A firm that rents automation to contract and teaching laboratories needs a benchtop liquid dispensing robot. It takes small samples from vials, dilutes them into test tubes and rinses itself between samples. Each unit serves many users a year, some of them careless, and comes back splashed. Anything that has touched a sample must be rinsed, even when a vial was filled to the brim. A customer must be able to change the sampling device without opening a cover, and a technician must reach the drives without realigning the machine.

This is a premium product: days out of service cost the firm more than the purchase price, though waste is not welcome. The maker is a small precision machine shop. It cannot pay for moulds or dies at this volume, and one fitter builds each unit with hand tools.

| Need | Target or limit |
|---|---|
| Volume | 100 a year |
| Sample vials | 36 of 40 mL, 27.5 × 95 mm, all sampled |
| Receiving rack | 246 × 104 × 66 mm; 60 tubes, 15 × 120 mm, at 20 mm pitch, all served |
| Sample per draw | 0.4 mL |
| Diluent | 10 mL doses, 40 mL between refills |
| Liquid pressure | 3 bar |
| Load at the dispensing tip | 0.5 kg |
| Draw, 10 mL dose, rinse and refill | 60 s |
| Base, with its fittings | 530 × 530 mm at most |
| Clear height in use | 900 mm at most |
| Mass with empty glassware | 25 kg at most |
| Spill held on the base | 250 mL |
| Supply | 24 V DC, 150 W |
| Safety | emergency stop for all drives; 25 mm finger gaps (ISO 13854) |

## Design

**Reaching two racks from one corner**

The tip has to visit a field of vials, a long tube rack and a rinse place, always from above. A gantry would do it, but its beam and posts would stand over the glassware that customers load by hand, with long guides open to splashes. I choose a two-link horizontal arm on a column at the left, which leaves the front and right open.

The shoulder stands at x 143, y 340 on a 470 mm square deck. The farthest tube lies 227 mm across and 307 mm forward of it, so √(227² + 307²) = 382 mm away. Links of 210 and 235 mm reach 445 mm, so the elbow never has to straighten. Folded to 152°, the arm brings the tip no nearer than 110 mm to the shoulder. Seven of the 36 vial places lie inside that circle. I keep them for parking vials, and the shortfall goes into the check.

I could lift only the tip, with a slide at the arm's end. That would put a motor and a 145 mm stroke where mass hurts most, so I lift the whole arm. I estimate the moving mass at under 4 kg. With the 0.5 kg load, 4.5 × 9.81 = 44 N, against 100 N rated for the drive. A Tr10 × 2 screw holds the arm without a brake, because its lead angle is only about 4°. The price is speed: 40 mm/s needs 1,200 rpm. The torque is small, 44 × 2 / (2π × 0.3) = 47 N mm from a 0.55 N m motor.

The carriage runs on a 15 mm miniature rail with two blocks 58 mm apart. If all 44 N hung 0.3 m out, the couple would be 13 N m, or about 230 N on each block.

**Turning the arm**

With the arm stretched and loaded I estimate 0.25 kg m² about the shoulder. Reaching 90°/s in 0.3 s takes 1.3 N m, and an elbow accelerating at the same time brings it to about 2 N m. A single belt stage like the elbow's would give 0.42 × 60/16 = 1.6 N m even at standstill, which is too little. The shoulder therefore gets a 50:1 strain wave reducer rated at 3.5 N m, coaxial with its motor. The motor could drive it past its 8.3 N m peak, so the controller must cap the current.

Two sealed 40 × 52 × 7 bearings carry the arm, with centres 11.5 mm apart. The overhanging weight makes about 7 N m, so each sees 7 / 0.0115 ≈ 610 N. Matched spacers carry the clamping force of the hub's screws past the balls.

The elbow needs about 0.85 N m when both joints accelerate in the same 0.3 s. A 16-to-60 belt, rated at 0.9 N m there, just covers that. It also lets the motor sit 69 mm from the shoulder and not at the elbow. A small bearing beside the motor pulley takes the belt's pull off the motor. Both joints have absolute encoders, so the arm never hunts for home among glass.

**Measuring and keeping samples apart**

For diluent I weigh a peristaltic pump against a syringe. The pump's tube wears, and its dose drifts between services. A 50 mL glass syringe of 32.6 mm bore delivers 835 mm² × 60 mm = 50 mL a stroke, and 12 mm gives 10 mL. At 3 bar the piston takes 835 × 0.3 = 250 N, and the drive is rated at 320 N. The thrust acts 69 mm from the screw. Two rail blocks 40 mm apart take that couple as 320 × 69 / 40 = 552 N each, of 3,920 N static. The plunger's foot floats on a spherical washer, so the barrel alone guides it.

A bought electronic pipette on the arm draws the sample with its own piston: 5.6 mm bore and 20 mm stroke make 0.49 mL. Probe and stem hold about 0.9 mL, so the sample never gets as far as the piston, and diluent from the syringe washes it out through the same passage.

The outside of the probe matters as much. It samples 2.5 mm over the vial's inner bottom, so a brim-full vial wets 91 mm of it. The rinse well holds a glass tube that runs over, and washes about 96 mm.

**Hard use and spilt liquid**

The deck is milled from 13 mm 6061 plate, pocketed 6.5 mm deep from below, with a tray 3 mm deep on top. Its two cable openings have standpipes 12 mm high, and the electronics hang underneath. The other holes in the tray are blind, or lie under feet bedded in sealant. Reagent enters at the column's back, above the tray, so no liquid line passes the controller.

Most structural pieces are milled or turned 6061: bearing seats need one set-up, and a casting would need tooling. The column's covers and the pump's sides are 1.5 mm 5052, laser cut and bent. Acetal makes the drip cup and the rinse well, HDPE the floor under the vials, and stainless steel the shoulder's hub and the elbow's post. Small lead guides and encoder housings are printed in ASA, shaped to print without supports.

The arm's four leads rise in the column, run through a cable chain and leave between strip brushes. Two go on through an arc slot at the shoulder, inside a fixed duct, so the moving slot cannot rub them. The liquid tube and the pipette's wires cross to the arm in one arched sleeve.

**Building and repairing it**

The lift is built on its spine and bolted to the deck. The finished arm is set on the carriage's tongue, and its leads are laid in and plugged below. The pump follows as a unit. The remaining covers go on after all lines have been tried, and the racks go in last. Column covers and pump sides come off with the arm in place. To change the pipette, the user slackens one set screw, undoes the union knob, and parts one fitting and one plug.

**Check against the brief**

- Vials: missed. All 36 are held, but 29 are sampled. The nearest row stands 32 mm right of the shoulder and needs 114 mm, to clear both the inner circle and the shoulder's stop at 106°, so the stand must move 114 − 32 = 82 mm right. The tray has 34 mm free there, and the deck must grow by the other 48 mm.
- Tubes: met. All 60 lie between 227 and 382 mm from the shoulder.
- Sample and diluent: met, at 0.49 mL and 50 mL. Dosing accuracy is to be tested by weighing.
- Carry-over: met by geometry, 96 mm rinsed against 91 mm wetted. How clean the rinse leaves the probe is to be tested.
- Pressure: met for the drive, 250 N of 320 N. The PTFE piston is the syringe's only moving seal, so its leakage is to be tested, and its friction, for which 70 N is left. Not shown for valve, tubing, fittings and pipette: their makers must confirm 3 bar before release, and the joined line is to be tested at it.
- Load of 0.5 kg: met in lift and shoulder on the estimates above. To be tested at the elbow, where 0.85 of 0.9 N m leaves almost nothing for friction and the arched sleeve's drag; a slower ramp would relieve it.
- Cycle: to be tested. Lifting takes 612 / 40 = 15 s, syringe and piston about 15 s, and four full swings 10 s: some 40 s before ramps.
- Base: met, 478 × 470 mm with the cable gland, and 478 + 48 = 526 mm wide with the larger deck, not counting the leads, the waste hose, the screens and the free-standing stop station outside it. But the elbow swings 340 + 210 + 38 − 470 = 118 mm behind the deck, so the robot must stand 118 + 25 = 143 mm from a wall to leave a finger's gap.
- Height: met. The pipette's boot rises to 666 mm. The line has about 570 mm free and must grow by the stand's 82 mm to reach the far vials, so the arch cannot pass (652 + 370 + 666) / 2 = 844 mm.
- Mass: 18.5 kg estimated. A tally of the pieces comes nearer 21 kg with the stop station. Both are below 25 kg, but the wider deck and the screens have only 25 − 21 = 4 kg between them, which the screens alone may pass; to be weighed with these.
- Spill: met. The tray holds 460 × 460 × 3 = 635 mL on a level bench, less what stands in it, and 460 × 460 × (3 − 1) = 423 mL on a slope of 2 mm across the deck. A tray 2 mm deep would hold half of that on the same slope and miss the target. The 13 mm plate keeps the threads blind, and the pump's sides clear the rim by 1 mm.
- Supply: met. The motor rail takes 24 × 3 = 72 W and the logic about 5 W, together 77 W of the 150 W.
- Emergency stop: met for the cut, as a free-standing station takes the power from all six drives. The elbow can coast on after it, so this stays open: a delayed safety relay must let the controller brake the arm first. The station belongs in front of the deck, beyond the arm's reach. Neither is in the model yet, which draws the station behind the deck.
- Finger gaps: missed at the pipette, whose nose comes within 17 mm of a vial's rim as it samples and within 7 mm of the rinse well's head as it rinses, and on the arm itself, where the folded forearm comes within about 10 mm of the elbow motor's spacer. At +106° the arm still clears the carriage's tongue by about 25 mm. At the bottom of the lift it stays 29 mm over the vials, and 27 mm under its screw heads, because the lower stop stands on a 25 mm post; a 15 mm one would let it within 19 mm. The arm is unguarded, so hands must stay out while it runs. Screens and a light curtain must surround the arm's swing, at a distance to be worked out from its stopping time; they cost bench room. The curtain must have the arm braked before it cuts the motor rail, or the elbow would coast on.
- Pipette change without opening a cover: met.
- Drives reached without realigning: met. The covers of lift and pump come off with the arm in place, though the pump's motor comes out only after its lid and valve. The arm's two motors carry the encoders' magnets, so changing one would mean calibrating that joint again. Each joint therefore has holes for a 3 mm gauge pin, 60 mm long, from the service kit: it holds the joint at an angle that the controller has stored, and the new encoder is set to that. The pin's play of 0.02 mm in each of its two holes, 33 mm from the shoulder, moves the tip by 2 × 0.02 / 33 × 445 = 0.54 mm at most.
- Making: met for tooling, as the shop's own pieces are milled, turned, cut, bent or printed, without moulds or dies of their own. Whether one fitter manages the build with hand tools, press fits included, is to be tried on the first unit.
- Cost: not costed.

The arched line also forbids stretching the arm out backward. The controller has to enforce that.

The model that follows has neither the moved stand, for which deck, skirt, bottom cover and arched line have to be worked out anew, nor the screens and the curtain, nor the stop's relay and its station in front. All of these hold up its release, the guarding first of all.

design.py (build123d, millimetres) builds the pieces and their assembly, and ends with product, the parts list, where each made piece names the folder of its shop programs. Its other words: bodies: what moves as one, the first standing still; joins: how the copies of a body hold; joints: a tree, each at 0 in the pose drawn; stops: copies that meet at the end of a range; couples: gears, screws, belts and cables; cables: drawn only; order: each copy with the way it comes from, and how far; show: about six seconds of the product at work; beside: lies by the product; bends: pressed aside as the other moves; yearly: how many are made in a year; spec: the ratings, loads, sizes and flows of such a product; drives: what moves each axis; tools: tool points with their payload; unit: two parts of one bought reducer or screw. Part 1 of 5:

FILE: design.py
"""Benchtop liquid dispensing robot: a lift, a two-link horizontal arm with a pipette, a syringe pump and two racks on one deck."""

import functools
import math

from build123d import *


# ---------------------------------------------------------------- conventions
TOP, BOTTOM, FRONT, BACK, LEFT, RIGHT = (0, 0, 0), (180, 0, 0), (90, 0, 0), (-90, 0, 0), (0, -90, 0), (0, 90, 0)  # turns that lay +z along that side's normal
STANDING = (Align.CENTER, Align.CENTER, Align.MIN)
HANGING = (Align.CENTER, Align.CENTER, Align.MAX)
PITCH = {2: 0.4, 2.5: 0.45, 3: 0.5, 4: 0.7, 5: 0.8, 6: 1}  # ISO coarse threads
CLEAR = {2: 2.4, 2.5: 2.9, 3: 3.4, 4: 4.5, 5: 5.5, 6: 6.6}  # ISO 273 clearance holes
COUNTERBORE = {3: 6.5, 4: 8, 5: 10}  # for ISO 4762 heads
SUNK = {3: 3.5, 4: 4.5, 5: 5.5}  # and their depths
SHEET = 1.5  # covers and skirt; also their inside bend radius
LEAD_IN = 0.4  # chamfer of seats and pilots
EDGE_BREAK = 0.3  # brushed onto the cut edges of the long sheets
DOWEL, DOWEL_L, DOWEL_DEEP = 4, 12, 7  # ISO 2338
TIGHT, SLIP = 0.02, 0.02  # on diameter: under for pressed dowels and rings, over for dowels that slip
CLAMP_GAP = 0.5  # left where screws clamp a stack of bearing rings, so that the rings take the load
PEG, PEG_L, PEG_DEEP, PEG_HOLE = 3, 8, 5, 3.2  # ISO 2338 pins in blind holes of the tray, which cup and stand lift off
STOP_PIN_L, STOP_PIN_DEEP = (16, 10), (11, 8)  # shoulder and elbow, hardened, ISO 8734
BUSH_HOLE, GROMMET_HOLE = 8, 9  # for snap-in plugs, and for the rubber grommets
LEAD_WAY = (17, 6.5)  # passes the harness's largest plug, 12.3 x 5.7
CLIP_D, CLIP_W, CLIP_T, CLIP_SCREW, CLIP_END = 8, 10, 1.2, 12, 17  # nylon P-clips of the lift's harness
MAGNET_D, MAGNET_T, MAGNET_SEAT = 6, 3, 6.1  # home magnets, glued
SENSOR_L, SENSOR_W, SENSOR_T, SENSOR_HOLES = 24, 11, 3, 17  # flange-mount Hall switch

# ---------------------------------------------------------------- NEMA 17 motors
NEMA, NEMA_CORNER, NEMA_HOLES, NEMA_PILOT, NEMA_SHAFT, NEMA_SHAFT_L, NEMA_TAP, FLAT = 42.3, 4.5, 31, 22, 5, 24, 4.5, 0.5
ARM_MOTOR_L, BIG_MOTOR_L = 40, 48
ARM_SHAFT_L, SHAFT_FLAT, ARM_SHAFT_FLAT = 28, 18, 12.5
PILOT_BORE = 22.1
PLUG_OUT, PLUG_W, PLUG_H = 6, 14, 8  # the keyed plug of the leads
REAR_SHAFT = 2.5  # carries the encoder's magnet
SPACER_H = 12
MOTOR_GRIP = 10  # under the heads of the shoulder motor's screws
ENCODER_H, ENCODER_WALL, ENCODER_LID, ENCODER_BEVEL = 19, 2.4, 3, 1.2
ENCODER_PLATE, ENCODER_CAN, ENCODER_Z, ENCODER_POSTS = (34, 20, 1.6), (19, 20, 10), 7.5, 26
BOARD_T = 1.6

# ---------------------------------------------------------------- base
DECK, DECK_LOW, DECK_T, RIM, TRAY = 470, 44, 13, 5, 3
DECK_Z = DECK_LOW + DECK_T - TRAY  # the face that everything stands on
DECK_POCKET = 6.5
DECK_POCKETS = [(120, 275, 155, 320), (287, 430, 155, 320), (105, 168, 40, 131), (192, 328, 40, 131), (352, 430, 40, 131),
                (40, 140, 310, 405), (168, 230, 335, 422), (250, 312, 335, 422), (338, 430, 335, 422)]  # x and y from, to
PIPE_D, PIPE_SPIGOT, PIPE_BORE, PIPE_H = 24, 22, 19.5, 12  # standpipes round the cable ways, higher than the tray's rim
COLUMN_PIPE, PUMP_PIPE = (82, 262), (60, 160)
SKIRT, SKIRT_DEEP, SKIRT_LEG, SKIRT_LEG_W, SKIRT_KNEE = 442, 25, 42.5, 27, 14
SKIRT_FLANGE = 18
LEG_D, LEG_IN, FOOT_H, FOOT_SEAT = 20, 30, 12, 3
LEG_H = DECK_LOW - SHEET - FOOT_H
COVER_T, COVER_POST, COVER_POST_IN, COVER_POST_PITCH = 1, 22, 24, 270  # bottom cover on standoffs
COVER_Z = DECK_LOW - SHEET - COVER_POST - COVER_T
PANEL_Z, SOCKET_X, SWITCH_X = 30, 348, 400  # fittings in the skirt's back
SOCKET_D, SOCKET_HOLE, SOCKET_BORE, SOCKET_FRONT, SOCKET_BACK = 16, 16.2, 13.2, 11.5, 7.5  # GX16-2 for the supply, M16 x 1, 7 A a pin
SOCKET_FLANGE, SOCKET_NUT, SOCKET_KEY, SOCKET_FLOOR = (19, 2.5), (18, 2), (2.2, 1.2), 1
SOCKET_PIN_D, SOCKET_PINS, SOCKET_PIN_L, SOCKET_CUP = 2, 7.6, 21.5, 4.5
SOCKET_NOTCH = (14, 3.5)  # in the bottom cover, for the socket's flange
GLAND_Y, GLAND_D, GLAND_THREAD_L, GLAND_L, STOP_CABLE = 400, 12, 8, 22, 6.5  # the stop's lead leaves the skirt's right side
STOP_AT = (430, 520)
STOP_BOX, STOP_BOX_H, STOP_BASE_H, STOP_WALL, STOP_GLAND_L = 68, 53, 27, 2.5, 27
STOP_COLLAR, STOP_HEAD, STOP_TOP, STOP_TRAVEL, STOP_CONTACTS = (29.5, 11), (40, 19), 92, 5, (12, 30)
BOARD, BOARD_AT, BOARD_POST = (180, 118), (240, 394), 5  # controller, parts downward
BOARD_Z = DECK_LOW - BOARD_POST
PLUG_Z = BOARD_Z - BOARD_T - 3  # where the cables meet its sockets
BOARD_HOLES = [(x, y) for x in (-85, 85) for y in (-54, 38)] + [(0, -22)]
MOTOR_PLUG_X = dict(zip(("shoulder", "elbow", "lift", "syringe", "valve"), range(42, -71, -28)))  # along the board's front edge
SIGNAL_PLUG_Y = {"syringe home": -44, "valve home": -34, "pipette": -23, "lift home": -12, "shoulder encoder": 23, "elbow encoder": 50}  # along its left edge
POWER_PLUG_Y, STOP_PLUG_Y, USB_X = 22, -4, 62
VH_PITCH = 3.96  # JST VH, 10 A: the supply's plug has two ways, the stop's three with the middle one empty

# ---------------------------------------------------------------- column and lift
COLUMN_X, COLUMN_Y, COLUMN_TOP = 60, 213, 514
COLUMN_W, COLUMN_D, COLUMN_FLAT, COLUMN_FACET, COLUMN_CORNER = 78, 85, 33, 22, 15
CAP_T, CAP_SPIGOT = 3, 10
COLUMN_H = COLUMN_TOP - CAP_T - DECK_Z
SLOT_W, SLOT_TOP, COVER_SEAM = 22, 455, 0.4  # in the column's back, for tongue and cables, and between its two covers
BRUSH_BACK, BRISTLE_T, BRUSH_GAP = (6, 3), 1.2, 8  # two strip brushes narrow the slot to a way for the leads, 21 from the screw (ISO 13857)
INLET_X, INLET_Z, TUBING_WAY = 48, 67, 5.5  # the reagent comes in at the column's back and through the spine, all above the tray
SPINE_W, SPINE_D, SPINE_TOP, RAIL_SEAT, SPINE_SCREWS, SPINE_SUNK = 30, 32, 500, 2, 18, 5
SPINE_Y = COLUMN_Y + SHEET
SPINE_BACK = SPINE_Y + SPINE_D
FACE_SCREW_PITCH = 128  # through keepers and column face
KEEPER_D, KEEPER_NECK, KEEPER_T, KEEPER_GAP = 16, 7, 2, 1.8  # the pump's sides slide under them
LIFT_RAIL = dict(width=15, high=10, pitch=40, length=270, top=16, gap=4, block_w=32, block_l=42.1, steel_l=26.7, holes=(20, 25), deep=4)  # miniature 15
LIFT_RAIL_Z, LIFT_BLOCK_PITCH = 340, 58
LIFT_RANGE = (-5, 140)  # the probe goes from 24 over a test tube's bottom to 21 over the vials' rims
FINGER_GAP = 25  # ISO 13854: stays open under the tongue, and between the arm and the column or pump
LIFT_STOP_H = FINGER_GAP + 10  # the lower buffer on its post, which also keeps the arm 29 over the vials
LIFT_SCREW_Y, SCREW_LEAD = 272, 2  # self-locking
LIFT_DRIVE = dict(d=10, flange=23, barrel=12.2, holes=18, bore=12.5)  # Tr10 x 2, whose core of 7.5 leaves a shoulder round journals of 6
PUMP_DRIVE = dict(d=8, flange=22, barrel=10.2, holes=16, bore=10.5)  # Tr8 x 2
NUT_FLANGE_T, NUT_L = 3.5, 15
BLOCK_W, BLOCK_T, BLOCK_SCREWS, COVER_SCREWS, BRACKET_T = 44, 16, 20, 28, 10
BLOCK_Y = (SPINE_BACK - LIFT_SCREW_Y, COLUMN_Y + COLUMN_D - SHEET - LIFT_SCREW_Y)
BUFFER_D, BUFFER_H, BUFFER_AT, LIFT_SENSOR_AT = 10, 10, (15.5, -6.5), (-16, -6)
BEARING_626, BEARING_FLANGE = (6, 19, 6), (22, 1.5)  # F626
CARRIAGE_Z, CARRIAGE_H, CARRIAGE_W, CARRIAGE_T = 235, 94, 34, 9
RIB_W, RIB_D, TONGUE_L, TONGUE_H = 19, 24, 104.5, 30
CARRIAGE_Y = SPINE_BACK - RAIL_SEAT + LIFT_RAIL["top"]
LOWER_BLOCK_Z = CARRIAGE_Z + LIFT_RANGE[0] - LIFT_STOP_H - BLOCK_T
SLOT_Z = (LOWER_BLOCK_Z + BLOCK_T, SLOT_TOP)
UPPER_BLOCK_Z = CARRIAGE_Z + CARRIAGE_H + LIFT_RANGE[1] + BUFFER_H
LIFT_MOTOR_Z, COUPLING_D, COUPLING_L, COUPLING_Z = 132, 19, 25, 147
CHAIN_W, CHAIN_T, CHAIN_WALL, CHAIN_R, CHAIN_PITCH, CHAIN_LINKS = 16, 8, 1.2, 20, 10, 15  # the lift's cable chain hangs plumb from both ends, so its loop passes no block
CHAIN_X, CHAIN_Y, CHAIN_END_Z = 87, 259, (345, 277)  # its middle, and the tops of its fixed and its moving end link
CHAIN_LOOP_Z = (sum(CHAIN_END_Z) + LIFT_RANGE[0] + math.pi * CHAIN_R - (CHAIN_LINKS + 2) * CHAIN_PITCH) / 2  # its bend's centre, at its lowest
CHAIN_TONGUE, CHAIN_SCREWS, CHAIN_LANES = 12, 7, 3.4
ANCHOR_T, ANCHOR_W, ANCHOR_L, ANCHOR_SHELF, ANCHOR_SCREW_Z = 3.5, 9, 40, 4.5, (16, 34)
SPINE_SIDE_Y, RISER_CLIP_Z = SPINE_BACK - 7, (205, 392)  # screws in the spine's right side; two clips hold the leads that rise before the chain
CAP_SCREW_Z = COLUMN_TOP - CAP_T - CAP_SPIGOT / 2

# ---------------------------------------------------------------- shoulder
SHOULDER_AT, ARM_Z, JOINT_GAP = (143, 340), 264, 1
UPPER_ARM, FOREARM, ELBOW_ANGLE = 210, 235, -105.5
SHOULDER_RANGE, ELBOW_SWING, OVERRUN = (-64, 106), 152, 1.5  # the stop pins meet that much further on, with a finger's gap left to pump and column
ARM_W, HOUSING_H, FLANGE_T = 76, 24.5, 7
HOUSING_Z = ARM_Z + JOINT_GAP
HOUSING_TOP = HOUSING_Z + HOUSING_H
FLANGE_Z = HOUSING_TOP + CLAMP_GAP
HOUSING_FOOT_X, HOUSING_FOOT_Y = COLUMN_X - SHOULDER_AT[0], (-35, 26)  # where it sits on the tongue
TONGUE_SCREW_Y, TONGUE_DOWEL_Y = (-26, -4, 18), (-15, 7)
SHOULDER_BEARING, HOUSING_LIP, SHOULDER_RING = (40, 52, 7), 1, 4.5
WAY_R, WAY_W, STOP_PIN_ANGLE, FLANGE_SCREW_R = 31.5, 8.5, 27, 31.5  # cable duct and stop pins run in one arc slot
POCKET_DEEP, DUCT_DROP, DUCT_WALL, DUCT_EAR, DUCT_SCREW = 14, 7.5, 1.2, 1.5, 12
HUB_BORE, HUB_COLLAR, HUB_COLLAR_T, HUB_PILOT, HUB_PILOT_H, HUB_SCREW_R, HUB_SUNK = 30, 44, 2.5, 18, 2.5, 12, 5.5
SHOULDER_BEARING_Z = HOUSING_Z + HOUSING_LIP
SHOULDER_STACK = 2 * SHOULDER_BEARING[2] + SHOULDER_RING
HUB_Z = SHOULDER_BEARING_Z + CLAMP_GAP
HUB_SEAT = SHOULDER_STACK - CLAMP_GAP
SHOULDER_RATIO, SPLINE_D, SPLINE_T, SPLINE_HOLES, GEAR_PD = 50, 40, 5, 35, 27.94  # strain wave set, size 11
FLEX_DROP, FLEX_BOSS, FLEX_BORE, FLEX_HOLES, FLEX_BOSS_T, FLEX_RING_T = 17.2, 17.5, 6, 12, 2.4, 1.6
HUB_FLOOR = FLANGE_Z - FLEX_DROP - HUB_Z
SPLINE_SEAT, MOTOR_SEAT = SPLINE_D + 0.01, NEMA_PILOT + 0.01  # H6, bored in one set-up
SHOULDER_MOTOR_Z = FLANGE_Z + FLANGE_T + SPACER_H
HOUSING_CLIP_AT = (HOUSING_FOOT_X + CLIP_SCREW, -28)
GAUGE, GAUGE_DEEP, SHOULDER_GAUGE, ELBOW_GAUGE = 3, 8, (33, -67.5), (40, -120)  # a pin holds each joint as drawn while a new encoder is set; radius and angle on the upper arm

# ---------------------------------------------------------------- upper arm and elbow
ARM_T, FLOOR_T = 18, 5
ARM_WALL, ARM_ROOF, ARM_HUB_T, ARM_RELIEF_R, ARM_RELIEF_T = 7, 4, 12, 18, 6
LOOP_ROOM_X, BELT_ROOM_X, PARTITION = 30, 47.5, (84, 19.5)  # a wall parts the leads' room from the belt's
CHANNEL_X, CHANNEL_Y, CHANNEL_BEND, LEAD_PAD = 41, (-8, 26.5), 13, (10, 8, 3.8)  # the leads' way in that wall, and the foam that grips them
FLOOR_SCREW_X, FLOOR_DOWEL, FLOOR_POCKET = (25, 85, 145, 205), 3, 2
BELT_PITCH, BELT_W, BELT_TEETH, MOTOR_TEETH, ELBOW_TEETH, BELT_CENTRES, BELT_Z = 3, 9, 133, 16, 60, 140.93, -11  # HTD 3M, 399 long
PITCH_LINE, GROOVE_D, GROOVE_DEEP, TOOTH_TIP, TENSION = 0.381, 1.85, 1.2, 0.3, 1.5
PULLEY_BEARING, SPACER_SPIGOT, SPACER_DROP = (5, 16, 5), 19.8, 3.5  # a 625 beside the small pulley takes the belt's pull off the motor
SPACER_SEAT = PULLEY_BEARING[1] - TIGHT / 2  # N7
ELBOW_MOTOR_X = UPPER_ARM - BELT_CENTRES
ARM_CABLE_HOLE = (ELBOW_MOTOR_X, CHANNEL_Y[1])
PULLEY_FACE, PULLEY_HUB, PULLEY_H, PULLEY_SEAT, PULLEY_BORE, PULLEY_SCREW_R = 11, 50, 17, 15.5, 27, 19.5
PULLEY_Z = ARM_Z + BELT_Z - PULLEY_FACE / 2
ELBOW_STOP_R, STOP_GROOVE_W, STOP_GROOVE_DEEP = 33, 5.5, 2.5
ELBOW_BEARING, ELBOW_RING, DRUM_LIP = (20, 32, 7), 10, 2  # 6804
POST_D, POST_BORE, POST_SCREW_R, POST_THREAD, POST_SINK = 23.6, 8, 8, 5, 1
POST_Z = ARM_Z - ARM_T - POST_SINK
FOREARM_T, FOREARM_ROOT, FOREARM_TIP = 12, 74, 44
FOREARM_Z = ARM_Z + JOINT_GAP
DRUM_D, DRUM_H = 70, 21
DRUM_SPIGOT, DRUM_SCREW_R, DRUM_CAP_D, DRUM_CAP_T, DRUM_CAP_SCREW_R = 46, 29, 50, 3, 20
DRUM_Z = FOREARM_Z + FOREARM_T
DRUM_DROP = DRUM_Z - PULLEY_Z - PULLEY_SEAT
ELBOW_BEARING_Z = DRUM_Z - DRUM_DROP + DRUM_LIP
ELBOW_STACK = 2 * ELBOW_BEARING[2] + ELBOW_RING

# ---------------------------------------------------------------- tool
CRADLE_D, CRADLE_H, CRADLE_FLOOR, CRADLE_RING, CRADLE_MOUTH, CRADLE_WINDOW = 43, 63, 5, 6, 22, 4
CRADLE_PILOT, CRADLE_PILOT_H, CRADLE_SCREW_R, CRADLE_SCREW_ANGLE, TOOL_HOLE, STEM_SEAT = 26, 3, 18.3, 140, 20, 19.05
PIPETTE_Z, PIPETTE_WAIST, PIPETTE_FACE = DRUM_Z + CRADLE_FLOOR, 30, 16.5
PIPETTE_STEM = [(6.5, -78), (7.4, -76), (7.8, -62), (8.6, -30), (9.5, -14), (9.5, 0), (11.5, 0), (11.7, 7), (12.4, 7.5), (12.5, 10), (12.2, 10.5), (12.9, 12), (15, 50), (15, 60)]  # r, z
PIPETTE_ROWS = [(60, 30, 30, 14.9), (70, 31.5, 31.5, 11), (82, 33, 33, 8), (115, 32, 33, 6.5), (140, 31, 33, 6), (151, 30, 32, 7.5), (155, 26, 27, 9)]  # z, width, depth, corner
SCREEN, SCREEN_Z, KEY_D, KEYS = (19, 35), 126, 8.6, [(-7, 100), (7, 100), (0, 90), (-7, 80), (7, 80)]
KNOB_D, KNOB_H, SLEEVE_D, SLEEVE_H, NOSE_L = 26.5, 25, 9, 64, 8
NECK_D, NECK_H, KNOB_LIP, SLEEVE_GRIP = 20, 5, 3, 40  # the knob is a union nut, M20 x 1, over the tube's fitting and the wires' plug
MINI_PLUG, MINI_PLUG_X, MINI_PLUG_DEEP, MINI_PLUG_GRIP = (2.8, 5, 6), -6.7, 4.5, 0.06  # four pins at 1 mm; it passes the sleeve, its ring and its grommet
NECK_TOP = PIPETTE_ROWS[-1][0] + NECK_H
PISTON_D, PISTON_L, PISTON_STROKE, PISTON_Z, FEED_BORE, FEED_ASIDE = 5.6, 15, 20, 30, 1.6, 6  # 0.49 mL a stroke
PROBE_D, PROBE_BORE, PROBE_L, PROBE_TIP, PROBE_THREAD = 3, 2.4, 108, 2, 6  # probe and stem hold 0.9 mL, so no sample comes to the piston
NOSE_Z = PIPETTE_STEM[0][1] - NOSE_L

# ---------------------------------------------------------------- pump
PUMP_W, PUMP_TOP, PUMP_EDGE, FRAME_T, FRAME_BACK, LID_T = 86, 370, 6, 10, 94, 8
SIDE_GAP, SIDE_SCREWS, SIDE_BAR, SIDE_BAR_SCREWS = 4, 292, 12, 24  # the sides slide off over the tray's rim, and a leak shows under them
PUMP_D, PUMP_SIDE_H = COLUMN_Y - FRAME_BACK, PUMP_TOP - LID_T - DECK_Z - SIDE_GAP
PUMP_SIDE_Z = DECK_Z + SIDE_GAP + PUMP_SIDE_H / 2
SIDE_BAR_L = PUMP_W - 2 * SHEET
SIDE_SCREW_Z = (PUMP_SIDE_Z - SIDE_SCREWS / 2, PUMP_SIDE_Z + SIDE_SCREWS / 2)
LID_SPIGOT, LID_FRONT_WALL, LID_WALL, LID_ROOF = 10, 12, 3, 4
PANEL_W, PANEL_TOP, PANEL_T, PANEL_SCREWS, PANEL_SCREW_Z = 72, 364, 2, 54, 357.5
PANEL_Y = FRAME_BACK - FRAME_T - PANEL_T
FRAME_FOOT_SCREWS = 40
SYRINGE_Y, SYRINGE_STROKE, END_ROOM = 48, 60, 1
GUARD_W, GUARD_T, CUP_H, CUP_WALL, CUP_FLOOR, CUP_PEGS = 70, 2, 31, 4, 13, 36
GUARD_BACK = PANEL_Y - SYRINGE_Y
CUP_LIFT, GUARD_LID_SLOT = 3.5, 14  # the cup lifts off its pins and slides out under the guard, whose lid passes the syringe's fitting
GUARD_TAB, GUARD_TAB_Z = 10, 10  # two tabs steady the guard's foot in the panel
GUARD_Z = DECK_Z + CUP_H + CUP_LIFT
HOLDER_Z, HOLDER_T, GUARD_SCREW_AT = 268, 16, (24.5, 16)  # the bracket that the syringe hangs in
HOLDER_SCREWS, HOLDER_SCREW_Z = 52, 276
BARREL_D, BARREL_BORE, BARREL_LOW, SYRINGE_NECK, SYRINGE_RING_Z, PLUNGER_D = 38, 32.6, 194, 36, 215, 28  # 50 mL
DRIVE_Z, DRIVE_W, DRIVE_T = 132, 24, 13  # the arm under the plunger
DRIVE_NECK, DRIVE_H, DRIVE_BODY, DRIVE_WING, PUMP_SCREW_Y, PUMP_SCREW_L = 12, 30, (-32, 40, 12), (28.5, 64), 117, 120
PUMP_RAIL = dict(width=12, high=8, pitch=25, length=140, top=13, gap=3, block_w=27, block_l=34.7, steel_l=21.7, holes=(15, 20), deep=3.5)  # miniature 12
PUMP_RAIL_X, PUMP_RAIL_Z, PUMP_SENSOR_AT = 25, 142, (-27, 186)
PUMP_BLOCK_PITCH, PUMP_BLOCK_Z = 40, PUMP_RAIL_Z - SYRINGE_STROKE / 2  # two blocks take the plunger's couple: 550 N each in work and 1090 N at a stall, of 3920 N static
FLOAT_SEAT, FLOAT_SEAT_DEEP, FLOAT_HOLE = 14, 3, 7  # the plunger's foot may shift 0.5 and tilt, so the barrel alone guides it
FLOAT_WASHER_D, BALL_WASHER_H, CONE_SEAT_H, FLOAT_WASHER_T, FLOAT_GAP = 12, 4, 2.8, 1.6, 0.7  # DIN 6319 above the arm; ISO 7089 and a wave washer's gap below it
FLOAT_SCREW_D, FLOAT_SCREW_L, FLOAT_THREAD = 6, 12, (2.4, 9.5)  # ISO 7379, M5
PLUNGER_Z = DRIVE_Z - FLOAT_SEAT_DEEP + BALL_WASHER_H
FLOAT_WEB_Z = PLUNGER_Z - FLOAT_SCREW_L + FLOAT_GAP + FLOAT_WASHER_T
PUMP_BRACKET_Z, PUMP_BRACKET_T, PUMP_BRACKET_W, PUMP_BRACKET_SCREWS = 214, 12, 82.5, 46  # its ends back the pump's sides
VALVE_Z, VALVE_PLATE, VALVE_PLATE_T, VALVE_POSTS, VALVE_POST_L, VALVE_GAP = 308, (68, 48), 4, (58, 34), 50, 35
VALVE_PLATE_Y = FRAME_BACK + VALVE_POST_L
VALVE_Y = VALVE_PLATE_Y + VALVE_PLATE_T + VALVE_GAP
VALVE_D, VALVE_FLANGE, VALVE_L, VALVE_PORT, VALVE_ROTOR, VALVE_STEM, VALVE_SENSOR = 28, 4, 24, 14, 12, 6, 17.5
VALVE_COUPLING_D, VALVE_COUPLING_L, VALVE_COUPLING_Y = 18, 27.5, VALVE_PLATE_Y + VALVE_PLATE_T + 5.5
PORT, PORT_DEEP, FITTING_H = 6.35, 6, 8  # 1/4-28 UNF flat-bottom ports
LINE_X, LINE_IN_Y, LINE_OUT_Y = 92.5, 174, VALVE_Y + VALVE_PORT  # where the two lines pass the lid
LINE_D, LINE_WALL, LINE_BEND, LINE_LOW, LINE_HIGH = 6, 1.5, 9, 324, 381  # the bent tube from the syringe over the lid
SYRINGE_FITTING_H, LINE_GRIP, LINE_END = 17, 12, 351
UNION_D, UNION_DROP, UNION_LEG = 10, 3, 14  # the push-in elbow under the lid
TUBING, ARCH = 3.2, 6.5  # PTFE tube, and the sleeve of the arched line
ARCH_STOP = (10.5, 4)  # a ring on the sleeve takes its pull under the lid

# ---------------------------------------------------------------- racks
STAND_AT, STAND_W, STAND_D, STAND_H, STAND_T = (281, 288), 300, 296, 116, 6
STAND_WINDOW_X, STAND_WINDOW_Z, STAND_SCREW_Z = (7, 132), ((16, 64), (74, 96)), 101
STAND_PEGS, STAND_WALL_SCREWS = 276, 180
SIDE_RAIL_W, SIDE_RAIL_H, SIDE_RAIL_X, POST_PITCH, PLATE_POST_D, PLATE_POST_H = 16, 22, 140.5, 250, 16, 15
PLATE, PLATE_T, VIAL_PITCH, VIAL_HOLE, VIAL_SHIFT, VIAL_ROWS = 302, 11, 42.5, 29, -13, 6
PLATE_POCKET, PLATE_POCKET_DEEP = 254, 6
PLATE_Z = DECK_Z + STAND_H + PLATE_POST_H
VIAL_D, VIAL_H, VIAL_BOTTOM = 27.5, 95, 1.5  # 40 mL sample vials, shorter than the probe, so no sample comes to its thread or the nose
VIAL_FLOOR_T, VIAL_FLOOR_UP, VIAL_SEAT, VIAL_SEAT_DEEP, VIAL_DRAIN = 12, 55, 28.5, 9, 22  # holds their feet, and lifts their rims 11 over the plate for the fingers
VIAL_CONE, VIAL_CONE_DEEP = 60, 7  # leads a tilted vial into its seat
VIAL_Z = DECK_Z + VIAL_FLOOR_UP + VIAL_FLOOR_T - VIAL_SEAT_DEEP
WELL_AT, WELL_D, WELL_BORE, WELL_DEEP, WELL_L, WELL_HEAD = (79, 128), 24, 15, 103, 116, (28, 4)  # rinse and waste well, from the stand's middle
WELL_POINT, RINSE_TUBE = 140, (12, 100)  # the diluent rises round the probe in a glass tube, runs over, and leaves at the foot
DRAIN_ASIDE, DRAIN_BORE, DRAIN_THREAD, DRAIN_THREAD_L, DRAIN_TAPPED = 4.5, 5, 8, 5, 6.5  # M8 x 1 in the well's flat foot, beside the glass's seat
DRAIN_RING, DRAIN_GROOVE, DRAIN_DROP, DRAIN_REACH, WASTE_HOSE = 1.5, (2, 1.15), 8, 18, 9  # the O-ring is squeezed 23% on that face; the hose, 6 x 9, passes the stand's window
RACK_AT, RACK, RACK_GRID, RACK_PITCH, RACK_CELL, RACK_TIERS, RACK_SEAT = (260, 73), (246, 104), (12, 5), 20, 17.5, (32, 62), 10
TUBE_D, TUBE_H = 15, 120
TAB_X, TAB_W, TAB_H, TAB_HOLE_Z = (58, 98), 15.5, 69, (35, 62)
TAB_RAIL = 12  # high enough to lie across the brake's die
TAB_T, RACK_SCREWS, RACK_CHAMFER, RACK_PLAY = 2.5, 160, 2.2, 0.3
END_STOP_W, END_STOP_L, END_STOP_ANGLE = 30, 20, 65  # sloping stops lead the rack to its place lengthwise


# ================================================================ features and patterns
def on(side, points):
    """Places on one side of a piece, with z along that side's normal."""
    return Locations(*[Location(p, side) for p in points])


def ring(radius, count, z=0.0, start=0.0, x=0.0):
    return [(x + radius * math.cos(a), radius * math.sin(a), z) for a in (math.radians(start + 360 * k / count) for k in range(count))]


def polar(radius, angle, z=0.0):
    return ring(radius, 1, z, angle)[0]


def pair(pitch):
    return (-pitch / 2, pitch / 2)


def row(pitch, count):
    return [pitch * (k - (count - 1) / 2) for k in range(count)]


def square(pitch, z=0.0, x=0.0):
    return [(x + u, v, z) for u in pair(pitch) for v in pair(pitch)]


def rail_holes(rail):
    return row(rail["pitch"], int((rail["length"] - 10) // rail["pitch"]) + 1)


def tapped(m, depth):
    """A blind thread, with the tap drill three pitches deeper."""
    CounterBoreHole((m - PITCH[m]) / 2, m / 2, depth, depth + 3 * PITCH[m])


def counterbored(m, depth=None):
    CounterBoreHole(CLEAR[m] / 2, COUNTERBORE[m] / 2, depth or SUNK[m])


def countersunk(m):
    CounterSinkHole(CLEAR[m] / 2, 1.12 * m, counter_sink_angle=90)  # ISO 10642


def circles(part, radius, z):
    """The round edges of that radius at that height."""
    return [e for e in part.edges().filter_by(GeomType.CIRCLE) if abs(e.radius - radius) < 1e-4 and abs(e.center().Z - z) < 1e-4]


def break_edges(sheet, t, where=lambda edge: True):
    """Chamfers the cut edges of a sheet of that thickness on both its sides."""
    across = sheet.edges().filter_by(lambda edge: abs(edge.length - t) < 1e-4)
    cuts = sheet.faces().filter_by(lambda face: any(edge in across for edge in face.edges()))
    chamfer([edge for edge in cuts.edges() if edge not in across and not edge.is_closed and where(edge)], EDGE_BREAK)


def half_section(*points):
    """A sketch of (radius, z) corners, to revolve about z."""
    with BuildSketch(Plane.XZ) as section:
        with BuildLine():
            Polyline(*points, close=True)
        make_face()
    return section.sketch


def bent_section(outside, t, radius, plane=Plane.XY):
    """A sketch of sheet whose outer corners are given anticlockwise, bent with that inside radius."""
    points = [Vector(*p) for p in outside]
    normals = [(b - a).normalized().rotate(Axis.Z, 90) for a, b in zip(points, points[1:])]
    inside = [p + (m + n) * (t / (1 + m.dot(n))) for p, m, n in zip(points, normals[:1] + normals, normals + normals[-1:])]
    with BuildSketch(plane) as section:
        with BuildLine():
            FilletPolyline(*points, radius=radius + t)
            FilletPolyline(*inside, radius=radius)
            Line(points[0], inside[0])
            Line(points[-1], inside[-1])
        make_face()
    return section.sketch


def d_shape(width, back, z=0.0):
    """A sketch that is round toward -y and square at y = back."""
    with BuildSketch(Plane.XY.offset(z)) as shape:
        Circle(width / 2)
        Rectangle(width, width, align=(Align.CENTER, Align.MIN), mode=Mode.SUBTRACT)
        Rectangle(width, back, align=(Align.CENTER, Align.MIN))
    return shape.sketch


def link_shape(root, tip, length, z=0.0, x=0.0):
    """A sketch of two circles along x and the tangents between them."""
    lean = math.degrees(math.acos((root - tip) / 2 / length))
    (ax, ay, _), (bx, by, _) = polar(root / 2, lean), polar(tip / 2, lean)
    with BuildSketch(Plane((x, 0, z))) as shape:
        with BuildLine():
            Line((ax, -ay), (length + bx, -by))
            ThreePointArc((length + bx, -by), (length + tip / 2, 0), (length + bx, by))
            Line((length + bx, by), (ax, ay))
            ThreePointArc((ax, ay), (-root / 2, 0), (ax, -ay))
        make_face()
    return shape.sketch


def nema_shape(z=0.0):
    with BuildSketch(Plane.XY.offset(z)) as shape:
        Rectangle(NEMA, NEMA)
        chamfer(shape.vertices(), NEMA_CORNER)
    return shape.sketch


def arc_slot(radius, middle, half_angle, width, at):
    with BuildSketch(Plane(at)) as slot:
        with BuildLine(mode=Mode.PRIVATE) as path:
            CenterArc((0, 0), radius, middle - half_angle, 2 * half_angle)
        SlotArc(path.wire(), width)
    return slot.sketch


def spacer_ring(outer, bore, height):
    with BuildPart() as spacer:
        Cylinder(outer / 2, height, align=STANDING)
        Hole(bore / 2)
        chamfer(spacer.edges().filter_by(GeomType.CIRCLE), 0.2)
    return spacer.part


# ================================================================ base
LEG_AT = [(x, y) for x in (LEG_IN, DECK - LEG_IN) for y in (LEG_IN, DECK - LEG_IN)]
COVER_POST_AT = [p for a in pair(COVER_POST_PITCH) for b in pair(DECK - 2 * COVER_POST_IN) for p in ((a, b), (b, a))]  # from the deck's middle
SOCKET_CUP_AT = [(x, 0, -SOCKET_BACK - SOCKET_CUP) for x in pair(SOCKET_PINS)]  # minus and plus
BOARD_POST_AT = [(BOARD_AT[0] - x, BOARD_AT[1] + y) for x, y in BOARD_HOLES]
SPINE_SCREW_AT = [(COLUMN_X + x, SPINE_Y + SPINE_D / 2 + y) for x, y, _ in square(SPINE_SCREWS)]
SPINE_DOWEL_AT = [(COLUMN_X + x, SPINE_Y + SPINE_D / 2) for x in pair(SPINE_SCREWS)]
FRAME_SCREW_AT = [(COLUMN_X + x, FRAME_BACK - FRAME_T / 2) for x in pair(FRAME_FOOT_SCREWS)]
CUP_PEG_AT = [(COLUMN_X + x, SYRINGE_Y) for x in pair(CUP_PEGS)]
STAND_PEG_AT = [(STAND_AT[0] + x, STAND_AT[1] + y) for x in pair(STAND_PEGS) for y in pair(STAND_D - STAND_T)]
RACK_SCREW_AT = [(RACK_AT[0] + x, RACK_AT[1]) for x in pair(RACK_SCREWS)]
VIAL_FLOOR_SCREW_AT = [(STAND_AT[0] + x, STAND_AT[1] + VIAL_SHIFT + y) for x, y, _ in square(4 * VIAL_PITCH)]


def at_height(z, spots, x=0.0, y=0.0):
    return [(x + u, y + v, z) for u, v in spots]


def make_deck():
    """A spill tray, pocketed below. Origin: the underside's front left corner."""
    floor = DECK_T - TRAY
    with BuildPart() as deck:
        with BuildSketch():
            RectangleRounded(DECK, DECK, 3, align=Align.MIN)
        extrude(amount=DECK_T)
        with BuildSketch(Plane((DECK / 2, DECK / 2, DECK_T))):
            RectangleRounded(DECK - 2 * RIM, DECK - 2 * RIM, 4.5)
        extrude(amount=-TRAY, mode=Mode.SUBTRACT)
        with BuildSketch():
            for x0, x1, y0, y1 in DECK_POCKETS:
                with Locations((x0, y0)):
                    RectangleRounded(x1 - x0, y1 - y0, 12, align=Align.MIN)
            with Locations(*VIAL_FLOOR_SCREW_AT):  # bosses keep these threads blind
                Circle(7, mode=Mode.SUBTRACT)
        extrude(amount=DECK_POCKET, mode=Mode.SUBTRACT)
        for d, spots in ((CLEAR[6], SPINE_SCREW_AT), (DOWEL + SLIP, SPINE_DOWEL_AT), (CLEAR[5], FRAME_SCREW_AT)):  # the feet of spine and frame cover these, bedded in sealant
            with on(BOTTOM, at_height(0, spots)):
                Hole(d / 2)
        with on(TOP, at_height(floor, (COLUMN_PIPE, PUMP_PIPE))):
            Hole(PIPE_SPIGOT / 2)
        with on(TOP, at_height(floor, CUP_PEG_AT + STAND_PEG_AT)):
            Hole((PEG - TIGHT) / 2, PEG_DEEP + 1)
        with on(BOTTOM, at_height(0, LEG_AT)):
            tapped(4, 6.1)
        with on(BOTTOM, at_height(0, COVER_POST_AT, DECK / 2, DECK / 2) + at_height(0, BOARD_POST_AT)):
            tapped(3, 6.8)
        with on(TOP, at_height(floor, RACK_SCREW_AT + VIAL_FLOOR_SCREW_AT)):
            tapped(3, 6.8)
    return deck.part


def make_standpipe():
    """Sealed into the deck with epoxy. Origin: its shoulder on the tray."""
    spigot, bore, low, c = PIPE_SPIGOT / 2 - 0.05, PIPE_BORE / 2, DECK_LOW - DECK_Z, LEAD_IN
    with BuildPart() as pipe:
        revolve(half_section((bore + c, low), (spigot - c, low), (spigot, low + c), (spigot, 0), (PIPE_D / 2, 0), (PIPE_D / 2, PIPE_H - c), (PIPE_D / 2 - c, PIPE_H),
                             (bore + 2 * c, PIPE_H), (bore, PIPE_H - 2 * c), (bore, low + c)), axis=Axis.Z)
    return pipe.part


def make_skirt(brushed=True):
    """One sheet, folded down on four sides. Origin: the middle of its top face."""
    flat, half = SKIRT - 4 * SHEET, SKIRT / 2
    end = half - SHEET - 0.2
    leg = half - SKIRT_LEG_W
    with BuildPart() as apron:
        extrude(bent_section([(-half + SKIRT_FLANGE, 0), (-half, 0), (-half, -SKIRT_LEG)], SHEET, SHEET, Plane.YZ), amount=end, both=True)
        with BuildSketch(Plane.XZ):
            with BuildLine():  # the arch between the legs
                Polyline((0, -SKIRT_DEEP), (0, -SKIRT_LEG), (leg, -SKIRT_LEG))
                RadiusArc((leg, -SKIRT_LEG), (leg - SKIRT_KNEE, -SKIRT_DEEP), -24)
                Line((leg - SKIRT_KNEE, -SKIRT_DEEP), (0, -SKIRT_DEEP))
            make_face()
            with Locations((flat / 2, 0)):  # corner relief
                Rectangle(SKIRT_FLANGE, 6 * SHEET, align=(Align.MIN, Align.CENTER))
            mirror(about=Plane.YZ)
        extrude(amount=SKIRT, mode=Mode.SUBTRACT)
    with BuildPart() as skirt:
        with BuildSketch():
            Rectangle(flat, flat)
            RectangleRounded(SKIRT - 2 * SKIRT_FLANGE, SKIRT - 2 * SKIRT_FLANGE, 26, mode=Mode.SUBTRACT)
        extrude(amount=-SHEET)
        with PolarLocations(0, 4):
            add(apron.part)
        with on(TOP, at_height(0, LEG_AT, -DECK / 2, -DECK / 2)):
            Hole(CLEAR[5] / 2, SHEET)
        with on(TOP, at_height(0, COVER_POST_AT)):
            Hole(3.8 / 2, SHEET)
        with BuildSketch(Plane((-DECK / 2, half, PANEL_Z - DECK_LOW), x_dir=(1, 0, 0), z_dir=(0, -1, 0))):  # supply, switch and USB
            with Locations((SOCKET_X, 0)):
                Circle(SOCKET_HOLE / 2)
            with Locations((SWITCH_X, 0)):
                Rectangle(19.2, 13)
            with Locations((BOARD_AT[0] - USB_X, 1.5)):
                RectangleRounded(14, 13, 0.5)
        extrude(amount=SHEET, mode=Mode.SUBTRACT)
        with on(RIGHT, [(half, GLAND_Y - DECK / 2, PANEL_Z - DECK_LOW)]):
            Hole(GLAND_D / 2 + 0.1, SHEET)
        if brushed:
            break_edges(skirt, SHEET, lambda edge: edge.center().Z < -4 * SHEET)
    return skirt.part


def make_bottom_cover(brushed=True):
    size = SKIRT - 2 * SHEET - 1
    with BuildPart() as cover:
        with BuildSketch() as plate:
            Rectangle(size, size)
            with GridLocations(size, size, 2, 2):
                RectangleRounded(54, 54, 8, mode=Mode.SUBTRACT)
            with Locations((BOARD_AT[0] - DECK / 2, BOARD_AT[1] - DECK / 2 - 25)):  # vents under the motor drivers
                with GridLocations(12, 1, 14, 1):
                    SlotOverall(44, 4, rotation=90, mode=Mode.SUBTRACT)
            with Locations((SOCKET_X - DECK / 2, size / 2)):
                RectangleRounded(SOCKET_NOTCH[0], 2 * SOCKET_NOTCH[1], 2, mode=Mode.SUBTRACT)
        extrude(amount=COVER_T)
        with Locations(*COVER_POST_AT):
            Hole(4 / 2)
        if brushed:
            break_edges(cover, COVER_T)
    return cover.part


def make_leg():
    return spacer_ring(LEG_D, CLEAR[4], LEG_H)


def make_controller_board():
    with BuildPart() as board:
        with BuildSketch():
            RectangleRounded(*BOARD, 3)
        extrude(amount=BOARD_T)
        with Locations(*BOARD_HOLES):
            Hole(3.2 / 2)
    return board.part


# ================================================================ column and lift
COLUMN_FRONT = [(-COLUMN_W / 2, COLUMN_FACET), (-COLUMN_FLAT / 2, 0), (COLUMN_FLAT / 2, 0), (COLUMN_W / 2, COLUMN_FACET)]
COLUMN_REAR = [(COLUMN_W / 2, COLUMN_D - COLUMN_CORNER), (COLUMN_W / 2 - COLUMN_CORNER, COLUMN_D), (COLUMN_CORNER - COLUMN_W / 2, COLUMN_D), (-COLUMN_W / 2, COLUMN_D - COLUMN_CORNER)]
BLOCK_SCREW_Z = (LIFT_MOTOR_Z + BRACKET_T / 2, LOWER_BLOCK_Z + BLOCK_T / 2, UPPER_BLOCK_Z + BLOCK_T / 2)
FACE_SCREW_AT = [(0, PUMP_SIDE_Z + z) for z in row(FACE_SCREW_PITCH, 3)]
COVER_SCREW_Z = (*BLOCK_SCREW_Z[1:], CAP_SCREW_Z)
CARRIAGE_SCREW_AT = [(x, CARRIAGE_H / 2 + b + z) for b in pair(LIFT_BLOCK_PITCH) for x in pair(LIFT_RAIL["holes"][1]) for z in pair(LIFT_RAIL["holes"][0])]
LIFT_MAGNET_AT = (-12.8, CARRIAGE_T / 2, CARRIAGE_H)
CHAIN_LEG_Y = [CHAIN_Y + y for y in pair(2 * CHAIN_R)]
ANCHOR_X, ANCHOR_Y = (COLUMN_X + SPINE_W / 2, COLUMN_X + CARRIAGE_W / 2), [CHAIN_Y + y for y in pair(2 * CHAIN_R - CHAIN_T)]  # on the spine and on the carriage
ANCHOR_SCREW_Y = (SPINE_SIDE_Y, CARRIAGE_Y + CARRIAGE_T / 2)
ANCHOR_SCREW_AT = [[(y, end + z) for z in ANCHOR_SCREW_Z] for y, end in zip(ANCHOR_SCREW_Y, CHAIN_END_Z)]  # y and z


def make_column_face(brushed=True):
    """Origin: the middle of the column's front, on the deck."""
    with BuildPart() as face:
        extrude(bent_section(COLUMN_FRONT, SHEET, SHEET), amount=COLUMN_H, dir=(0, 0, 1))
        with on(FRONT, [(x, 0, z - DECK_Z) for x, z in FACE_SCREW_AT]):
            Hole(CLEAR[4] / 2)
        with on(FRONT, [(0, 0, INLET_Z - DECK_Z)]):
            Hole(TUBING_WAY / 2 + 3)  # the spine's bore guides the tube clear of this edge
        if brushed:
            break_edges(face, SHEET)
    return face.part


def make_keeper():
    """Its neck clamps the column's face; the pump's sides slide under its head. Origin: the neck's end."""
    top = KEEPER_GAP + KEEPER_T
    with BuildPart() as keeper:
        revolve(half_section((CLEAR[4] / 2, 0), (KEEPER_NECK / 2, 0), (KEEPER_NECK / 2, KEEPER_GAP), (KEEPER_D / 2 - 1, KEEPER_GAP), (KEEPER_D / 2, KEEPER_GAP + 1), (KEEPER_D / 2, top), (CLEAR[4] / 2, top)), axis=Axis.Z)
    return keeper.part


def column_cover(side, brushed):
    """The right (1) or left (-1) half, which comes off sideways with the arm in place."""
    half = [(COLUMN_W / 2, COLUMN_FACET + 1.3), *COLUMN_REAR[:2], (COVER_SEAM / 2, COLUMN_D)]
    with BuildPart() as cover:
        extrude(bent_section([(side * x, y) for x, y in half[::side]], SHEET, SHEET), amount=COLUMN_H, dir=(0, 0, 1))
        with Locations((0, COLUMN_D, SLOT_Z[0] - DECK_Z)):
            Box(SLOT_W, 4 * SHEET, SLOT_Z[1] - SLOT_Z[0], align=STANDING, mode=Mode.SUBTRACT)
        if side < 0:
            with on(BACK, [(INLET_X - COLUMN_X, COLUMN_D, INLET_Z - DECK_Z)]):
                Hole(8.2 / 2, SHEET)
        with on(BACK, [(side * COVER_SCREWS / 2, COLUMN_D, z - DECK_Z) for z in COVER_SCREW_Z]):
            Hole(4 / 2, SHEET)
        if brushed:
            break_edges(cover, SHEET)
    return cover.part


def make_left_column_cover(brushed=True):
    return column_cover(-1, brushed)


def make_right_column_cover(brushed=True):
    return column_cover(1, brushed)


def make_column_cap():
    """Origin: the middle of the column's front, at the covers' upper edge."""
    with BuildPart() as cap:
        with BuildSketch() as outline:
            Polygon(*COLUMN_FRONT, *COLUMN_REAR, align=None)
            fillet(outline.vertices(), 2 * SHEET)
        extrude(amount=CAP_T)
        with BuildSketch() as spigot:
            add(outline.sketch)
            offset(amount=-SHEET - 0.3)
        extrude(amount=-CAP_SPIGOT)
        with BuildSketch(Plane((0, COLUMN_D / 2, 0))):
            RectangleRounded(60, 56, 12)
        extrude(amount=-CAP_SPIGOT, mode=Mode.SUBTRACT)
        with on(BACK, [(x, COLUMN_D - SHEET - 0.3, -CAP_SPIGOT / 2) for x in pair(COVER_SCREWS)]):
            tapped(3, 6)
    return cap.part


def make_spine():
    """Origin: the middle of its front face, on the deck."""
    with BuildPart() as spine:
        Box(SPINE_W, SPINE_D, SPINE_TOP - DECK_Z, align=(Align.CENTER, Align.MIN, Align.MIN))
        with BuildSketch(Plane.XZ.offset(-SPINE_D)):  # the rail's seat and shoulders
            with Locations((0, LIFT_RAIL_Z - DECK_Z)):
                RectangleRounded(LIFT_RAIL["width"] + 0.1, LIFT_RAIL["length"] + 14, 6.5)
        extrude(amount=RAIL_SEAT, mode=Mode.SUBTRACT)
        with on(BACK, [(0, SPINE_D - RAIL_SEAT, LIFT_RAIL_Z + z - DECK_Z) for z in rail_holes(LIFT_RAIL)]):
            tapped(3, 7.5)
        with on(FRONT, [(x, 0, z - DECK_Z) for x in pair(BLOCK_SCREWS) for z in BLOCK_SCREW_Z]):
            counterbored(4, SPINE_SUNK)
        with on(FRONT, [(x, 0, z - DECK_Z) for x, z in FACE_SCREW_AT]):
            tapped(4, 8.5)
        with on(FRONT, [(0, 0, INLET_Z - DECK_Z)]):
            Hole(TUBING_WAY / 2)
        with on(RIGHT, [(SPINE_W / 2, y - SPINE_Y, z - DECK_Z) for y, z in ANCHOR_SCREW_AT[0]]):
            tapped(3, 7.5)
        with on(RIGHT, [(SPINE_W / 2, SPINE_SIDE_Y - SPINE_Y, z - DECK_Z) for z in RISER_CLIP_Z]):
            tapped(4, 8.5)
        with on(BOTTOM, at_height(0, SPINE_SCREW_AT, -COLUMN_X, -SPINE_Y)):
            tapped(6, 12)
        with on(BOTTOM, at_height(0, SPINE_DOWEL_AT, -COLUMN_X, -SPINE_Y)):
            Hole((DOWEL - TIGHT) / 2, DOWEL_DEEP)
    return spine.part


def spine_block(thickness, back):
    """A plate that stands off the spine round the lift's screw. Origin: on the screw's axis, at its underside."""
    with BuildPart() as block:
        with BuildSketch():
            with Locations((0, BLOCK_Y[0])):
                RectangleRounded(BLOCK_W, back - BLOCK_Y[0], 2, align=(Align.CENTER, Align.MIN))
        extrude(amount=thickness)
        with on(FRONT, [(x, BLOCK_Y[0], thickness / 2) for x in pair(BLOCK_SCREWS)]):
            tapped(4, 9.5)
    return block.part


def make_lift_motor_bracket():
    with BuildPart() as bracket:
        add(spine_block(BRACKET_T, BLOCK_W / 2))
        Hole(PILOT_BORE / 2)
        with Locations(*square(NEMA_HOLES)):
            Hole(CLEAR[3] / 2)
        chamfer(circles(bracket, PILOT_BORE / 2, 0), LEAD_IN)
    return bracket.part

def make_screw_block():
    """Holds the two fixed bearings below, and the steadying one above, in one through bore; their flanges locate them."""
    outer, (flange, deep) = BEARING_626[1] - TIGHT, BEARING_FLANGE
    with BuildPart() as block:
        add(spine_block(BLOCK_T, BLOCK_Y[1]))
        for side, z in ((TOP, BLOCK_T), (BOTTOM, 0)):
            with on(side, [(0, 0, z)]):
                CounterBoreHole(outer / 2, flange / 2 + 0.75, deep)
        chamfer(circles(block, outer / 2, deep) + circles(block, outer / 2, BLOCK_T - deep), LEAD_IN)
        with Locations(BUFFER_AT):
            Hole(4 / 2)
        with on(BOTTOM, [(LIFT_SENSOR_AT[0], LIFT_SENSOR_AT[1] + y, 0) for y in pair(SENSOR_HOLES)]):
            tapped(3, 4)
        with on(BACK, [(x, BLOCK_Y[1], BLOCK_T / 2) for x in pair(COVER_SCREWS)]):
            tapped(3, 6)
    return block.part


def inner_spacer(bearing, length):
    """Between two inner rings, so that a nut or screw clamps past the balls. It is faced to suit the measured pair, 0.02 short for preload."""
    return spacer_ring(bearing[0] + 3.5, bearing[0] + 0.1, length)


def make_lift_spacer():
    return inner_spacer(BEARING_626, BLOCK_T - 2 * BEARING_626[2])


def make_lift_carriage():
    """Origin: the middle of its face on the rail blocks, at its underside."""
    screw, shoulder = LIFT_SCREW_Y - CARRIAGE_Y, SHOULDER_AT[1] - CARRIAGE_Y
    with BuildPart() as carriage:
        with BuildSketch(Plane.YZ) as rib:
            Polygon((0, 0), (TONGUE_L, 0), (TONGUE_L, TONGUE_H), (RIB_D, TONGUE_H), (RIB_D, CARRIAGE_H), (0, CARRIAGE_H), align=None)
            fillet(rib.vertices().sort_by_distance((RIB_D, TONGUE_H, 0))[0], 7)
        extrude(amount=RIB_W / 2, both=True)
        Box(CARRIAGE_W, CARRIAGE_T, CARRIAGE_H, align=(Align.CENTER, Align.MIN, Align.MIN))
        with Locations((0, screw)):
            Hole(LIFT_DRIVE["bore"] / 2)
        with on(TOP, [(x, screw + y, z) for x, y, z in ring(LIFT_DRIVE["holes"] / 2, 4, CARRIAGE_H, 45)]):
            tapped(3, 7.5)
        with on(TOP, [LIFT_MAGNET_AT]):
            Hole(MAGNET_SEAT / 2, MAGNET_T)
        with on(FRONT, [(x, 0, z) for x, z in CARRIAGE_SCREW_AT]):
            Hole(CLEAR[3] / 2, CARRIAGE_T)
        with on(TOP, [(0, shoulder + y, TONGUE_H) for y in TONGUE_SCREW_Y]):
            tapped(5, 12.5)
        with on(TOP, [(0, shoulder + y, TONGUE_H) for y in TONGUE_DOWEL_Y]):
            Hole((DOWEL - TIGHT) / 2, DOWEL_DEEP)
        with on(RIGHT, [(CARRIAGE_W / 2, y - CARRIAGE_Y, z - CARRIAGE_Z) for y, z in ANCHOR_SCREW_AT[1]]):
            tapped(3, 7.5)
    return carriage.part


def chain_anchor(end):
    """For the fixed (0) or the moving (1) end. Origin: where its face on the spine or carriage meets the shelf's face for the chain's tongue, at its underside."""
    middle, screws_y, shelf = CHAIN_X - ANCHOR_X[end], ANCHOR_SCREW_Y[end] - ANCHOR_Y[end], (1, -1)[end] * ANCHOR_SHELF
    with BuildPart() as anchor:
        with Locations((0, screws_y - ANCHOR_W / 2)):
            Box(ANCHOR_T, max(shelf, 0) - screws_y + ANCHOR_W / 2, ANCHOR_L, align=Align.MIN)
        with BuildSketch(Plane.XZ):
            Polygon((0, 0), (middle + CHAIN_W / 2 - 1, 0), (middle + CHAIN_W / 2 - 1, CHAIN_TONGUE), (ANCHOR_T + CHAIN_TONGUE, CHAIN_TONGUE), (ANCHOR_T, 2 * CHAIN_TONGUE), (0, 2 * CHAIN_TONGUE), align=None)
        extrude(amount=shelf, dir=(0, 1, 0))
        with on(RIGHT, [(ANCHOR_T, screws_y, z) for z in ANCHOR_SCREW_Z]):
            Hole(3.6 / 2)
        with on(BACK, [(middle + x, 0, CHAIN_TONGUE / 2) for x in pair(CHAIN_SCREWS)]):
            Hole(1.7 / 2)
    return anchor.part


def make_chain_anchor():
    return chain_anchor(0)


def make_carriage_anchor():
    return chain_anchor(1)


# ================================================================ shoulder
SHOULDER_PIN_AT = [polar(WAY_R, 180 + a) for a in pair(2 * STOP_PIN_ANGLE)]


def make_shoulder_housing():
    """The drum, and the bracket that sits on the carriage's tongue. Origin: on the shoulder's axis, at its underside."""
    _, outer, _ = SHOULDER_BEARING
    back = HOUSING_FOOT_X - RIB_W / 2 - 1
    with BuildPart() as housing:
        with BuildSketch() as plan:
            with Locations((back, HOUSING_FOOT_Y[0])):
                RectangleRounded(-back, HOUSING_FOOT_Y[1] - HOUSING_FOOT_Y[0], 4, align=Align.MIN)
            Circle(ARM_W / 2)
            fillet([v for v in plan.vertices() if abs(math.hypot(v.X, v.Y) - ARM_W / 2) < 1e-4 and v.X < 0], 12)
        extrude(amount=HOUSING_H)
        with BuildSketch(Plane.XY.offset(HOUSING_H)) as pocket:  # the elbow's leads pass under the flange to their duct
            with Locations((-57, 0)):
                RectangleRounded(26, 38, 7)
            with Locations((LEAD_WAY[1] / 2 + 0.4 - WAY_R, 0)):
                RectangleRounded(30, LEAD_WAY[0] + 3, 4, align=(Align.MAX, Align.CENTER))
            fillet([v for v in pocket.vertices() if abs(abs(v.Y) - LEAD_WAY[0] / 2 - 1.5) < 1e-4 and v.X < -ARM_W / 2], 1.5)
        extrude(amount=-POCKET_DEEP, mode=Mode.SUBTRACT)
        with BuildSketch(Plane((-WAY_R, 0, 0))):
            SlotOverall(*LEAD_WAY, rotation=90)
        extrude(amount=HOUSING_H, mode=Mode.SUBTRACT)
        with on(TOP, [(-WAY_R - DUCT_SCREW, 0, HOUSING_H - POCKET_DEEP)]):
            tapped(3, 5.5)
        with on(TOP, [(0, 0, HOUSING_H)]):
            CounterBoreHole(outer / 2 - 1.5, outer / 2, HOUSING_H - HOUSING_LIP)
        chamfer(circles(housing, outer / 2, HOUSING_H), LEAD_IN)
        with on(TOP, ring(FLANGE_SCREW_R, 4, HOUSING_H, 45)):
            tapped(3, 7.5)
        with on(TOP, [(*HOUSING_CLIP_AT, HOUSING_H)]):
            tapped(4, 8.5)
        with on(TOP, [(HOUSING_FOOT_X, y, HOUSING_H) for y in TONGUE_SCREW_Y]):
            counterbored(5)
        with on(BOTTOM, SHOULDER_PIN_AT):
            Hole((DOWEL - TIGHT) / 2, STOP_PIN_DEEP[0])
        with on(BOTTOM, [polar(*SHOULDER_GAUGE)]):
            Hole((GAUGE + SLIP) / 2)
        with on(BOTTOM, [(HOUSING_FOOT_X, y, 0) for y in TONGUE_DOWEL_Y]):
            Hole((DOWEL + SLIP) / 2, DOWEL_DEEP)
    return housing.part


def make_lead_duct():
    """Stands still round the elbow's leads while the arm's slot passes by. It is open along one edge, so that they are laid in after their plugs have passed. Origin: under its ear."""
    length, width, drop = LEAD_WAY[0] - 0.5, LEAD_WAY[1] - 0.5, HOUSING_H - POCKET_DEEP + DUCT_DROP
    with BuildPart() as duct:
        with BuildSketch():
            SlotOverall(length, width, rotation=90)
        extrude(amount=-drop)
        with BuildSketch():
            with Locations((width / 2, 0)):
                RectangleRounded(width / 2 + DUCT_SCREW + 4.5, length, width / 2, align=(Align.MAX, Align.CENTER))
        extrude(amount=DUCT_EAR)
        with BuildSketch(Plane.XY.offset(DUCT_EAR)):
            SlotOverall(length - 2 * DUCT_WALL, width - 2 * DUCT_WALL, rotation=90)
            Rectangle(width - 2 * DUCT_WALL - 0.6, length, align=(Align.CENTER, Align.MIN))
        extrude(amount=-drop - DUCT_EAR, mode=Mode.SUBTRACT)
        with Locations((-DUCT_SCREW, 0)):
            Hole(3.6 / 2)
    return duct.part


def make_shoulder_flange():
    """Carries the motor above and the circular spline below; its spigot clamps the outer rings. Origin: on the shoulder's axis, at its underside."""
    top, spigot, outer = FLANGE_T + SPACER_H, FLANGE_Z - SHOULDER_BEARING_Z - SHOULDER_STACK, SHOULDER_BEARING[1]
    with BuildPart() as flange:
        Cylinder(ARM_W / 2, FLANGE_T, align=STANDING)
        extrude(nema_shape(FLANGE_T), amount=SPACER_H)
        Cylinder(outer / 2 - 0.005, spigot, align=HANGING)
        with on(BOTTOM, [(0, 0, -spigot)]):
            Hole(outer / 2 - 1.7, spigot)
        with on(BOTTOM, [(0, 0, 0)]):
            CounterBoreHole(MOTOR_SEAT / 2, SPLINE_SEAT / 2, SPLINE_T)
        with on(BOTTOM, ring(SPLINE_HOLES / 2, 6, SPLINE_T)):
            tapped(2.5, 6)
        with on(BOTTOM, square(NEMA_HOLES, -spigot)):
            CounterBoreHole(CLEAR[3] / 2, 6.1 / 2, spigot + top - MOTOR_GRIP)
        with on(TOP, [polar(*SHOULDER_GAUGE, FLANGE_T)]):
            Hole(CLEAR[3] / 2)
        with on(TOP, ring(FLANGE_SCREW_R, 4, FLANGE_T, 45)):
            counterbored(3)
        chamfer(circles(flange, MOTOR_SEAT / 2, top), LEAD_IN)
    return flange.part
